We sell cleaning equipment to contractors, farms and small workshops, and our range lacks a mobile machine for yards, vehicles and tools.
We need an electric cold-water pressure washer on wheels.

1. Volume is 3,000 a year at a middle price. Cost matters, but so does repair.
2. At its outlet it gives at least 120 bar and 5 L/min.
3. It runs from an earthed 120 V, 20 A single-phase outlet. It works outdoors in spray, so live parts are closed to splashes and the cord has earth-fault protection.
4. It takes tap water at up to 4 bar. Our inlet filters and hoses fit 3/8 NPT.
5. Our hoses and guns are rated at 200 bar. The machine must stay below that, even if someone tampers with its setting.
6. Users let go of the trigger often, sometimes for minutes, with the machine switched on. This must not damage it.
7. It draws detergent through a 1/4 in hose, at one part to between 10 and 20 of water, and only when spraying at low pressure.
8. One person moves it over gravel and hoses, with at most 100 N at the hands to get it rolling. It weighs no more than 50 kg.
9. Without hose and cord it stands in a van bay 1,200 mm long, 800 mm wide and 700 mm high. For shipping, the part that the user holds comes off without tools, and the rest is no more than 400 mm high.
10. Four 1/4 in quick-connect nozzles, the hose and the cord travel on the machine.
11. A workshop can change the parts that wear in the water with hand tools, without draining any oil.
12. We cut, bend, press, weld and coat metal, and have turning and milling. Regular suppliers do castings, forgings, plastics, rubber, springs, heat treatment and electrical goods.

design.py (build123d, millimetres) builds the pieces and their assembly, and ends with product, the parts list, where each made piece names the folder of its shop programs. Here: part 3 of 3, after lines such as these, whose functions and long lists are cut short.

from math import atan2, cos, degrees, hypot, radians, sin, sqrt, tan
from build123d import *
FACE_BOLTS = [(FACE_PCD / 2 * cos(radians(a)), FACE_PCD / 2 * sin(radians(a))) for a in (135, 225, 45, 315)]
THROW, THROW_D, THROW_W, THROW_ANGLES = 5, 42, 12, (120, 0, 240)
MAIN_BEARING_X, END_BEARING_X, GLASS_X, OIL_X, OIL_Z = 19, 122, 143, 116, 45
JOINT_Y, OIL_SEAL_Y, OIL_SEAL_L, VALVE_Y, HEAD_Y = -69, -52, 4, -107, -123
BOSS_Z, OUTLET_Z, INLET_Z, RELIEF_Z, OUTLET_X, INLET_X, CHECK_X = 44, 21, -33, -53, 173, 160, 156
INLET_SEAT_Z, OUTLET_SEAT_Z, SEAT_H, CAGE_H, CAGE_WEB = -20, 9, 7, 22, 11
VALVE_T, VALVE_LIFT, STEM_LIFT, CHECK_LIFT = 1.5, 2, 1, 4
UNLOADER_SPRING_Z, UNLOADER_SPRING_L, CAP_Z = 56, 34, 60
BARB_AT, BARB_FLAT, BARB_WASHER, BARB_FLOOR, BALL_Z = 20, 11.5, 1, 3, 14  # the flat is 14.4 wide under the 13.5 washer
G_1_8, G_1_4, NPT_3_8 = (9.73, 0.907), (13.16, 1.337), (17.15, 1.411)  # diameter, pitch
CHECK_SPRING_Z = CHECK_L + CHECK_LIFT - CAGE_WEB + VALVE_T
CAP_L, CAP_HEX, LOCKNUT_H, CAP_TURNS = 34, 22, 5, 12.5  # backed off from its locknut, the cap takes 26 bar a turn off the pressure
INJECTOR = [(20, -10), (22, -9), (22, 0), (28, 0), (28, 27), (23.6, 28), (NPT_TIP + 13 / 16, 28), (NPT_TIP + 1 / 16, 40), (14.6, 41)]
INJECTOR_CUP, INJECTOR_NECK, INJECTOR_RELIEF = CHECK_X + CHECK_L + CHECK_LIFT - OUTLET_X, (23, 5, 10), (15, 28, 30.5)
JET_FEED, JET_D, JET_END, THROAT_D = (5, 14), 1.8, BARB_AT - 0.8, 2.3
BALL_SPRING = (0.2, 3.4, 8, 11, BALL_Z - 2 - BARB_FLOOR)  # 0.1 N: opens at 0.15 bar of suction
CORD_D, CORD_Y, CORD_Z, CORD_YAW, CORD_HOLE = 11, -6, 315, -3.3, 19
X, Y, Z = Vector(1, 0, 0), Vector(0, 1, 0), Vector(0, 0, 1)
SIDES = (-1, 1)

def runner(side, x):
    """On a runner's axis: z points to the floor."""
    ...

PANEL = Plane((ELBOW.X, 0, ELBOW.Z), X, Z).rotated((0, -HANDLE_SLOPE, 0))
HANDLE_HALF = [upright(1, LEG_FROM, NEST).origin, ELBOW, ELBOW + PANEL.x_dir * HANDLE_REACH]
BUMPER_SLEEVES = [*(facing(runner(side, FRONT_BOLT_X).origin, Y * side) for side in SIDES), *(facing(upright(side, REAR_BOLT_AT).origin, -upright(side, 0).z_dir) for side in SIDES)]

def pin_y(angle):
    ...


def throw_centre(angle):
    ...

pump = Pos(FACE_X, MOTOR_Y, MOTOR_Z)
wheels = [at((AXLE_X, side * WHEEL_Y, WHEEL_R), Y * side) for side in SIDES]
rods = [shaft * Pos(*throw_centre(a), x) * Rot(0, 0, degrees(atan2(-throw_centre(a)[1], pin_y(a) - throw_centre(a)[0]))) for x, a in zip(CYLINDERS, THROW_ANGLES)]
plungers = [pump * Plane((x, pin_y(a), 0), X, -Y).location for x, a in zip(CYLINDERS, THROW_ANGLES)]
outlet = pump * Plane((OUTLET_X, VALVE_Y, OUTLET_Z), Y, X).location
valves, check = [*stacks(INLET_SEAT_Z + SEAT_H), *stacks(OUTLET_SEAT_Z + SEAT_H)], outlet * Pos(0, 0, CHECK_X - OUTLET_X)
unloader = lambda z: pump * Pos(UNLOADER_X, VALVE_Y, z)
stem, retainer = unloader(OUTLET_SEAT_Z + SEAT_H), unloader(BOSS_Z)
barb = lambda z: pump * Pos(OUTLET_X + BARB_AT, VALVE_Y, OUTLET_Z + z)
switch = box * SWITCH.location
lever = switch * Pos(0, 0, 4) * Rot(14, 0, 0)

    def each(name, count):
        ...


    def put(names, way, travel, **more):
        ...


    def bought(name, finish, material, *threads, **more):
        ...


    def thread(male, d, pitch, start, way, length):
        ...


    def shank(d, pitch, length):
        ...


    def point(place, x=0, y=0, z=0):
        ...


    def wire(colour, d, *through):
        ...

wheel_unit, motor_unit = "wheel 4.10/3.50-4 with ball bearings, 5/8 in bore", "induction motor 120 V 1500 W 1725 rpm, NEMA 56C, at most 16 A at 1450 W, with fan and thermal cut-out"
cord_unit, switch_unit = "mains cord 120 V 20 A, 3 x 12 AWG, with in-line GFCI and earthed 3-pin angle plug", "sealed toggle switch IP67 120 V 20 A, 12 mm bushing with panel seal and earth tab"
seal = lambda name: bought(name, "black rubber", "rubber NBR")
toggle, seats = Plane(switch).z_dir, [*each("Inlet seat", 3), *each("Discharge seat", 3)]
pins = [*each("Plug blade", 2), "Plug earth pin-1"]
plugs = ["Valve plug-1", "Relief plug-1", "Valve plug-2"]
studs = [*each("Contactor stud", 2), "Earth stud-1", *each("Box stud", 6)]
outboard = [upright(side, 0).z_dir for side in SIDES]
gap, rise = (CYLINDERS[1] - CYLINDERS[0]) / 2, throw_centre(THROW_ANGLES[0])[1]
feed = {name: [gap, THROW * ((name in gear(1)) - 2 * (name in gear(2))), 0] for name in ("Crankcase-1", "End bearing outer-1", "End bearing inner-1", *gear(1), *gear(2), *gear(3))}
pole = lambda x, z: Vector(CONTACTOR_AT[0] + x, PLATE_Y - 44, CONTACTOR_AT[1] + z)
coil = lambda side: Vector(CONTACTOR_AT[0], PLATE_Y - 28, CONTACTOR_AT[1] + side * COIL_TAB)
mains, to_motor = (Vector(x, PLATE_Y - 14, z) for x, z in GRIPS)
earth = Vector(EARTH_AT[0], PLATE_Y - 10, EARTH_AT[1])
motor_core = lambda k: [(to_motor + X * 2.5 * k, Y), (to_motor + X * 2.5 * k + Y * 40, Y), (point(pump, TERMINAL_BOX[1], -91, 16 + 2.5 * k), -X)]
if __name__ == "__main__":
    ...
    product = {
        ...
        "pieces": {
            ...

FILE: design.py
            **{f"Nozzle {fan}": bought(f"quick-connect spray nozzle, size {size}, {fan} degrees", f"{colour} plastic", "stainless steel 304", grams=15)
               for fan, size, colour in ((15, 2.0, "yellow"), (25, 2.0, "green"), (40, 2.0, "white"), (65, 40, "black"))},
            "Motor": bought(motor_unit, "#b9bec5 paint", "steel", *(thread(False, 9.525, 1.5875, (0, y, z), -X, 20) for y, z in FACE_BOLTS), grams=18000),
            "Motor shaft": bought(motor_unit, "steel", "steel"),
            "Key": bought("parallel key 3/16 x 3/16 x 1 3/8 in", "steel", "steel"),
            "Wrist pin": bought("hardened and ground dowel pin ISO 8734 8 x 16", "steel", "bearing steel 100Cr6"),
            "Plunger": bought("ground alumina ceramic plunger sleeve 12 x 5.2 x 28, counterbored 8", "white plastic", "ceramic", grams=9),
            "Plunger washer": bought("copper sealing washer 5 x 9 x 1", "copper", "copper"),
            "Barb washer": bought("copper sealing washer 10 x 13.5 x 1", "copper", "copper"),
            "Shaft seal": seal("radial shaft lip seal 25 x 35 x 7"),
            "Oil seal": seal("rod lip seal 18 x 24 x 4"),
            "Low-pressure seal": seal("U-cup lip seal 12 x 20 x 4"),
            "High-pressure seal": seal("fabric-backed U-cup lip seal 12 x 18 x 5"),
            "Filler cap": bought("vented oil filler cap M16 x 1.5 with seal", "red plastic", "PA6", shank(16, 1.5, 8)),
            "Drain plug": bought("oil drain plug M16 x 1.5 with seal", "brass", "brass", shank(16, 1.5, 7)),
            "Sight glass": bought("oil sight glass M20 x 1.5 with seal", "clear", "PA6", shank(20, 1.5, 7)),
            "Thermal protector": bought("thermal relief valve G1/4 with seal, 63 C", "brass", "brass", shank(*G_1_4, 8)),
            "Relief valve": bought("pressure relief valve G1/4 with seal, set and sealed at 170 bar, 5.85 L/min by 193 bar, vents under its cap", "brass", "brass", shank(*G_1_4, 8)),
            "Contactor": bought("two-pole contactor 25 A, coil 120 V", "black plastic", "bakelite", grams=230),
            "Toggle switch": bought(switch_unit, "nickel", "brass", thread(True, 12, 0.75, (0, 0, 6), -Z, 9), grams=25),
            "Switch nut": bought("panel nut M12 x 0.75", "nickel", "brass", thread(False, 12, 0.75, (0, 0, 0), Z, 2.5)),
            "Toggle lever": bought(switch_unit, "nickel", "brass"),
            "Limiter": bought("compression limiter for M6, 6.6 x 9 x 5", "zinc steel", "steel"),
            "Cord grip": bought("cable gland M20 x 1.5 with sealing washer, for 6 to 12 mm", "black plastic", "PA6", shank(20, 1.5, 9)),
            "Grip nut": bought("gland locknut M20 x 1.5", "black plastic", "PA6", thread(False, 20, 1.5, (0, 0, 0), Z, 5)),
            "Supply cord": bought(cord_unit, "black plastic", "PVC", grams=150),
            "GFCI": bought(cord_unit, "#e0b818 plastic", "PC", grams=300),
            "Plug": bought(cord_unit, "black plastic", "PVC", grams=120),
            "Plug blade": bought(cord_unit, "brass", "brass"),
            "Plug earth pin": bought(cord_unit, "brass", "brass"),
            "Cord tag": bought(cord_unit, "white plastic", "PVC", grams=10),
        },
        "bodies": {
            "frame": ["Base-1"],  # with the handle, whose T-knobs are only undone to take it off
            "crank": ["Crankshaft-1", "Key-1", "Motor shaft-1", "Main bearing inner-1", "End bearing inner-1"],
            **{f"rod {k}": [f"Connecting rod-{k}"] for k in (1, 2, 3)},
            **{f"plunger {k}": [f"{name}-{k}" for name in ("Plunger rod", "Wrist pin", "Plunger", "Plunger washer", "Plunger bolt")] for k in (1, 2, 3)},
            **{f"valve {k}": [f"Valve-{k}"] for k in range(1, 7)},
            "check valve": ["Check valve-1", "Check O-ring-1"],
            "stem": ["Unloader stem-1", "Unloader poppet-1", "Stem O-ring-1", "Piston O-ring-1", "Spring guide-1"],
            "cap": ["Unloader cap-1"],
            "ball": ["Injector ball-1"],
            "lever": ["Toggle lever-1"],
            **{f"wheel {k}": [f"Tyre-{k}", f"Rim-{k}"] for k in (1, 2)},
        },
        "joins": [
            *([name, "Base-1", "weld"] for name in ("Axle-1", *each("End lug", 2))),  # MIG fillets
            *([name, "Handle-1", "weld"] for name in each("Handle sleeve", 2)),  # a MIG fillet round each, on the outboard wall
            *([f"Valve cage-{k}", seat, "press"] for k, seat in enumerate(seats, 1)),
            *([f"Wheel retainer-{k}", "Axle-1", "clamp"] for k in (1, 2)),
            *([f"Knob nut-{k}", f"T-knob-{k}", "overmould"] for k in (1, 2)),
            *([f"Wrist pin-{k}", f"Plunger rod-{k}", "press"] for k in (1, 2, 3)),
            *([f"{end} bearing inner-1", "Crankshaft-1", "press"] for end in ("Main", "End")),
            ["Shaft seal-1", "Bearing cover-1", "press"],
            *([name, "Control bracket-1", "press"] for name in (*studs, *each("Post nut", 2))),  # self-clinching
            *(["Supply cord-1", name, "press"] for name in ("Cord grip-1", "GFCI-1")),
            ["Cord tag-1", "Supply cord-1", "glue"],  # self-adhesive
            *([name, "Handle panel-1", "snap"] for name in each("Nozzle grommet", 5)),
            *([f"Nozzle {fan}-1", f"Nozzle grommet-{k}", "press"] for k, fan in enumerate((15, 25, 40, 65), 2)),
        ],
        "joints": [
            {"name": "crank", "type": "hinge", "on": "frame", "moves": "crank", "at": point(pump, MAIN_BEARING_X), "axis": list(X)},
            *({"name": f"big end {k}", "type": "hinge", "on": "crank", "moves": f"rod {k}", "at": point(rod), "axis": list(X)} for k, rod in enumerate(rods, 1)),
            *({"name": f"plunger {k}", "type": "slide", "on": "frame", "moves": f"plunger {k}", "at": point(place), "axis": list(-Y),
               "range": [pin_y(a) - pin_y(0), pin_y(a) - pin_y(180)]} for k, (place, a) in enumerate(zip(plungers, THROW_ANGLES), 1)),
            *({"name": f"valve {k}", "type": "slide", "on": "frame", "moves": f"valve {k}", "at": point(place), "axis": list(Z), "range": [0, VALVE_LIFT], "holds_by": "load"}
              for k, place in enumerate(valves, 1)),
            {"name": "check valve", "type": "slide", "on": "frame", "moves": "check valve", "at": point(check), "axis": list(X), "range": [0, CHECK_LIFT], "holds_by": "load"},
            {"name": "unloader", "type": "slide", "on": "frame", "moves": "stem", "at": point(stem), "axis": list(Z), "range": [0, STEM_LIFT], "holds_by": "load"},
            {"name": "pressure", "type": "screw", "on": "frame", "moves": "cap", "at": point(unloader(CAP_Z)), "axis": list(Z), "pitch": 1, "range": [0, 360 * CAP_TURNS],
             "comes_out": True, "holds_by": ["Unloader cap-1", "Piston retainer-1"]},  # four turns lower 125 bar to 20; then the spring goes slack and the cap comes off
            {"name": "injector ball", "type": "slide", "on": "frame", "moves": "ball", "at": point(barb(BALL_Z)), "axis": list(-Z), "range": [0, 1], "holds_by": "load"},
            {"name": "switch", "type": "hinge", "on": "frame", "moves": "lever", "at": point(lever), "axis": list(X), "range": [-28, 0], "holds_by": ["Toggle lever-1", "Toggle switch-1"]},
            *({"name": f"wheel {k}", "type": "hinge", "on": "frame", "moves": f"wheel {k}", "at": point(wheel), "axis": list(Y)} for k, wheel in enumerate(wheels, 1)),
        ],
        "loops": [{"between": [f"rod {k}", f"plunger {k}"], "at": point(place), "axis": list(X)} for k, place in enumerate(plungers, 1)],
        "stops": [
            *({"joint": f"valve {k}", "at": 0, "between": [f"Valve-{k}", seat]} for k, seat in enumerate(seats, 1)),
            *({"joint": f"valve {k}", "at": VALVE_LIFT, "between": [f"Valve-{k}", f"Valve cage-{k}"]} for k in range(1, 7)),
            {"joint": "check valve", "at": 0, "between": ["Check valve-1", "Manifold-1"]},
            {"joint": "check valve", "at": CHECK_LIFT, "between": ["Check valve-1", "Injector-1"]},
            {"joint": "unloader", "at": 0, "between": ["Unloader poppet-1", "Unloader seat-1"]},
            {"joint": "unloader", "at": STEM_LIFT, "between": ["Unloader poppet-1", "Piston retainer-1"]},
            {"joint": "pressure", "at": 0, "between": ["Unloader cap-1", "Unloader locknut-1"]},
            {"joint": "injector ball", "at": 0, "between": ["Injector ball-1", "Ball O-ring-1"]},
        ],
        "springs": [
            *({"copy": f"Valve spring-{k}", "from": [f"valve {k}", point(place, z=VALVE_T)], "to": ["frame", point(place, z=CAGE_WEB)]} for k, place in enumerate(valves, 1)),
            {"copy": "Valve spring-7", "from": ["check valve", point(check, z=CHECK_SPRING_Z)], "to": ["frame", point(outlet, z=INJECTOR_CUP)]},
            {"copy": "Unloader spring-1", "from": ["stem", point(unloader(UNLOADER_SPRING_Z))], "to": ["cap", point(unloader(UNLOADER_SPRING_Z + UNLOADER_SPRING_L))]},
            {"copy": "Ball spring-1", "from": ["frame", point(barb(BARB_FLOOR))], "to": ["ball", point(barb(BARB_FLOOR + BALL_SPRING[-1]))]},
        ],
        "rolls": {"along": list(-X), "wheels": [[f"wheel {k}", f"Tyre-{k}"] for k in (1, 2)]},
        "cables": [
            wire("black", 3, (mains, -Y), (pole(21, 13), Y)),  # live
            wire("white", 3, (mains, -Y), (pole(21, -13), Y)),  # neutral
            wire("green", 3, (mains, -Y), (earth, Y)),  # earth
            wire("green", 2, (earth, -Y), (point(switch, 8, 0, -8), -X)),  # earth to the toggle's bushing
            wire("black", 2, (pole(21, 13), -Y), (point(switch, 0, -9, -30), Z)),  # live to the toggle
            wire("black", 2, (point(switch, 0, 9, -30), -Z), (coil(1), Y)),  # toggle to the coil
            wire("white", 2, (coil(-1), -Y), (pole(21, -13), Y)),  # coil to neutral
            wire("black", 3, (pole(-21, 13), -Y), *motor_core(-1)),  # live to the motor
            wire("white", 3, (pole(-21, -13), -Y), *motor_core(0)),  # neutral to the motor
            wire("green", 3, (earth, -Y), *motor_core(1)),  # earth to the motor
            wire("black", CORD_D, *motor_core(0)),
        ],
        "order": [
            {"put": ["Bumper-1"]},
            *(put(f"Crush sleeve-{k}", plane.z_dir, 35) for k, plane in enumerate(BUMPER_SLEEVES, 1)),
            {"group": "base", "steps": [{"put": ["Base-1"]}, put("Axle-1", Y, 450), put(each("End lug", 2), X, 40)]},
            put("@base", Z, 400),
            *(step for k, side in enumerate(SIDES, 1) for step in (
                put(f"Front bolt-{k}", Y * side, 60), put(f"Locknut-{k}", Y * -side, 20), put(f"Rear bolt-{k}", outboard[k - 1], 60), put(f"Locknut-{k + 2}", -outboard[k - 1], 20),
                put(f"Foot-{k}", runner(side, 0).z_dir, 20), put(f"Tapping screw-{k}", runner(side, 0).z_dir, 30))),
            put(["Motor-1", "Motor shaft-1"], Z, 300), put(each("Motor washer", 4), Z, 3), put(each("Locknut", 8)[4:], Z, 3), put(each("Motor bolt", 4), -Z, 24), put("Key-1", Y, 10),
            {"group": "pump", "steps": [
                {"put": ["Crankcase-1"]},
                put(["End bearing outer-1", "End bearing inner-1"], -X, 140),
                *(step for k in (3, 2, 1) for step in (  # a drift presses each pin in along the slot between the guide's ribs
                    put(f"Plunger rod-{k}", -Y, 45), {"put": [f"Connecting rod-{k}"], "path": [[0, 19 - throw_centre(THROW_ANGLES[k - 1])[0], 0], [-130, 0, 0]]},
                    put(f"Wrist pin-{k}", -X, 125))),
                # A tube presses the main bearing on by its inner ring; another, through the sight glass's port, backs the end bearing's inner ring
                {"group": "crankshaft", "steps": [{"put": ["Crankshaft-1"]}, put(["Main bearing outer-1", "Main bearing inner-1"], -X, 30)]},
                {"put": ["@crankshaft"], "aside": feed, "path": [[0, -0.5 * THROW, rise], [-2 * gap - 2, 0, 0], [0, 1.5 * THROW, rise], [-2 * gap, 0, 0], [-70, 0, 0]]},
                {"group": "cover", "steps": [{"put": ["Bearing cover-1"]}, put("Cover O-ring-1", X, 25)]},
                put("@cover", -X, 40), put(each("Cover screw", 3), -X, 20), put("Shaft seal-1", -X, 20),
                *(put(each(name, 3), -Y, 45) for name in ("Oil seal", "Seal retainer", "Plunger", "Plunger washer", "Plunger bolt")),
                put("Filler cap-1", Z, 15), put("Drain plug-1", -Z, 15), put("Sight glass-1", X, 15),
                {"group": "head", "steps": [
                    {"put": ["Manifold-1"]},
                    put(each("High-pressure seal", 3), Y, 20),
                    *(step for k in (1, 2, 3) for step in (
                        {"group": f"case {k}", "steps": [{"put": [f"Seal case-{k}"]}, put(f"Seal case O-ring-{k}", -Y, 6), put(f"Low-pressure seal-{k}", Y, 8)]}, put(f"@case {k}", Y, 15),
                        *(step for n, port in ((k, "Inlet"), (k + 3, "Discharge")) for step in (
                            {"group": f"cartridge {n}", "steps": [{"put": [f"Valve cage-{n}"]}, *(put(name, -Z, 15) for name in (
                                f"Valve spring-{n}", f"Valve-{n}", f"{port} seat-{k}", f"{port} O-ring-{k}"))]},
                            put(f"@cartridge {n}", Z, 70))),
                        {"group": f"plug {k}", "steps": [{"put": [plugs[k - 1]]}, put(f"Plug O-ring-{k}", -Z, 12)]}, put(f"@plug {k}", Z, 15))),
                    {"group": "bypass seat", "steps": [{"put": ["Unloader seat-1"]}, put("Bypass O-ring-1", -Z, 6)]}, put("@bypass seat", Z, 40),
                    {"group": "unloader", "steps": [
                        {"put": ["Piston retainer-1"]}, put("Nose O-ring-1", -Z, 5), put("Retainer O-ring-1", -Z, 20),
                        {"group": "stem", "steps": [{"put": ["Unloader stem-1"]}, put("Stem O-ring-1", -Z, 14), put("Piston O-ring-1", Z, 18)]}, put("@stem", Z, 60),
                        put("Unloader poppet-1", -Z, 8)]},
                    *(put(name, Z, 45) for name in ("@unloader", "Unloader locknut-1", "Spring guide-1", "Unloader spring-1", "Unloader cap-1")),
                    {"group": "injector", "steps": [
                        {"put": ["Injector-1"]}, *(put(name, -X, 15) for name in ("Plug O-ring-4", "Valve spring-7", "Check valve-1", "Check O-ring-1")),
                        {"group": "barb", "steps": [{"put": ["Barb-1"]}, *(put(name, -Z, 15) for name in ("Ball O-ring-1", "Injector ball-1", "Barb washer-1"))]},
                        put("Ball spring-1", Z, 15), put("@barb", Z, 15)]},
                    put("@injector", X, 25), put("Thermal protector-1", -Z, 12), put("Relief valve-1", Z, 12)]},
                put("@head", -Y, 35), put(each("Manifold screw", 6), -Y, 70)]},
            put("@pump", X, 55),
            {"group": "controls", "steps": [
                {"put": ["Control bracket-1"]}, put(studs, Y, 22), put(each("Post nut", 2), Z, 10), put("Contactor-1", -Y, 12),
                put("Earth nut-1", -Y, 20), put(each("Stud locknut", 3), -Y, 20), put(each("Cord grip", 2), Y, 12), put(each("Grip nut", 2), -Y, 10),
                put("Cord grommet-1", X, 10),  # the glands are tightened here, on the bench
                {"put": ["Supply cord-1", "GFCI-1", "Plug-1", *pins, "Cord tag-1"], "in_place": "threaded"}]},  # only the cord's free end goes through grommet and gland
            put(each("Post", 2), Z, 10), {"put": ["@controls"], "path": [[0, -12, 0], [0, 0, 220]]}, put(each("Pump washer", 4), X, 220), put(each("Pump bolt", 4), X, 250),
            put(each("Small washer", 8)[6:], -Z, 10), put(each("Post bolt", 2), -Z, 35),
            put("Box gasket-1", -Y, 60),
            {"group": "box", "steps": [{"put": ["Control box-1"]}, put(["Toggle switch-1", "Toggle lever-1"], -toggle, 28),
                                       {"put": ["Switch nut-1"], "path": [list(toggle * 6), list(Plane(lever).z_dir * 20)]}]},
            put("@box", -Y, 60), put(each("Limiter", 6), -Y, 100), put(each("Small washer", 6), -Y, 100), put(each("Small locknut", 6), -Y, 100),
            *(step for k, side in enumerate(SIDES, 1) for step in (
                put(f"Axle washer-{k}", Y * side, 90), put([f"Tyre-{k}", f"Rim-{k}"], Y * side, 90), put(f"Wheel retainer-{k}", Y * side, 20))),
            {"group": "handle", "steps": [{"put": ["Handle-1"]}, *(put(f"Handle sleeve-{k}", outboard[k - 1], 35) for k in (1, 2)), put(each("Crush sleeve", 6)[4:], outboard[1], 35)]},
            put("@handle", Z, 150),
            *(step for k in (1, 2) for step in (
                {"group": f"knob {k}", "steps": [{"put": [f"Knob nut-{k}"]}, put(f"T-knob-{k}", outboard[k - 1], 20)]},
                put(f"Handle bolt-{k}", outboard[k - 1], 70), put(f"@knob {k}", -outboard[k - 1], 25))),
            {"group": "hook", "steps": [{"put": ["Hook-1"]}, put(each("Hook nut", 2), -outboard[1], 55)]},
            put("@hook", outboard[1], 55), put(["Locknut-9", "Locknut-10"], -outboard[1], 20),
            *(put(names, PANEL.z_dir, 40) for names in ("Handle panel-1", each("Tapping screw", 6)[2:], each("Nozzle grommet", 5), [f"Nozzle {fan}-1" for fan in (15, 25, 40, 65)])),
        ],
        "show": [
            {"move": {"roll": 200}, "seconds": 1.5},
            {"move": {"switch": -28}, "seconds": 0.5},
            {"move": {"crank": 1440, "check valve": CHECK_LIFT}, "seconds": 3, "steady": True},
            {"move": {"crank": 1800, "check valve": 0, "unloader": STEM_LIFT}, "seconds": 1, "steady": True},
        ],
        "carries": [{"on": ["Hook-1"], "newtons": 40}, {"on": ["Handle panel-1"], "newtons": 40}],  # the coiled cord; the hose

        "spec": {
            "volts": 120, "watts": 2000,  # at most 16.6 A drawn, for 1.5 kW at the shaft
            "mates": [["Manifold-1", "3/8 NPT"], ["Injector-1", "3/8 NPT"]],
            "work": [{"drive": "crank", "by": "motor", "out": "plunger 2", "travel": 2 * THROW, "newtons": 1560, "rated": 8300}],
            "loads": [{"in": "Manifold-1", "bar": 138}, {"in": "Injector-1", "bar": 138}, {"joint": "crank", "newton_metres": 8.3},
                      {"on": "Handle-1", "newtons": 150, "way": list(Z), "at": [HANDLE_HALF[-1].X, 0, HANDLE_HALF[-1].Z]}],
            "flows": [{"of": "water", "bar": 138, "in": point(pump, INLET_X - 3, VALVE_Y, INLET_Z), "out": point(outlet, z=INJECTOR[-1][1] - 3),
                       "open": {"check valve": CHECK_LIFT, **{f"valve {k}": VALVE_LIFT for k in range(1, 7)}},
                       "shut": {"check valve": 0, **{f"valve {k}": 0 for k in range(1, 7)}}, "bore": JET_D}],
        },
    }
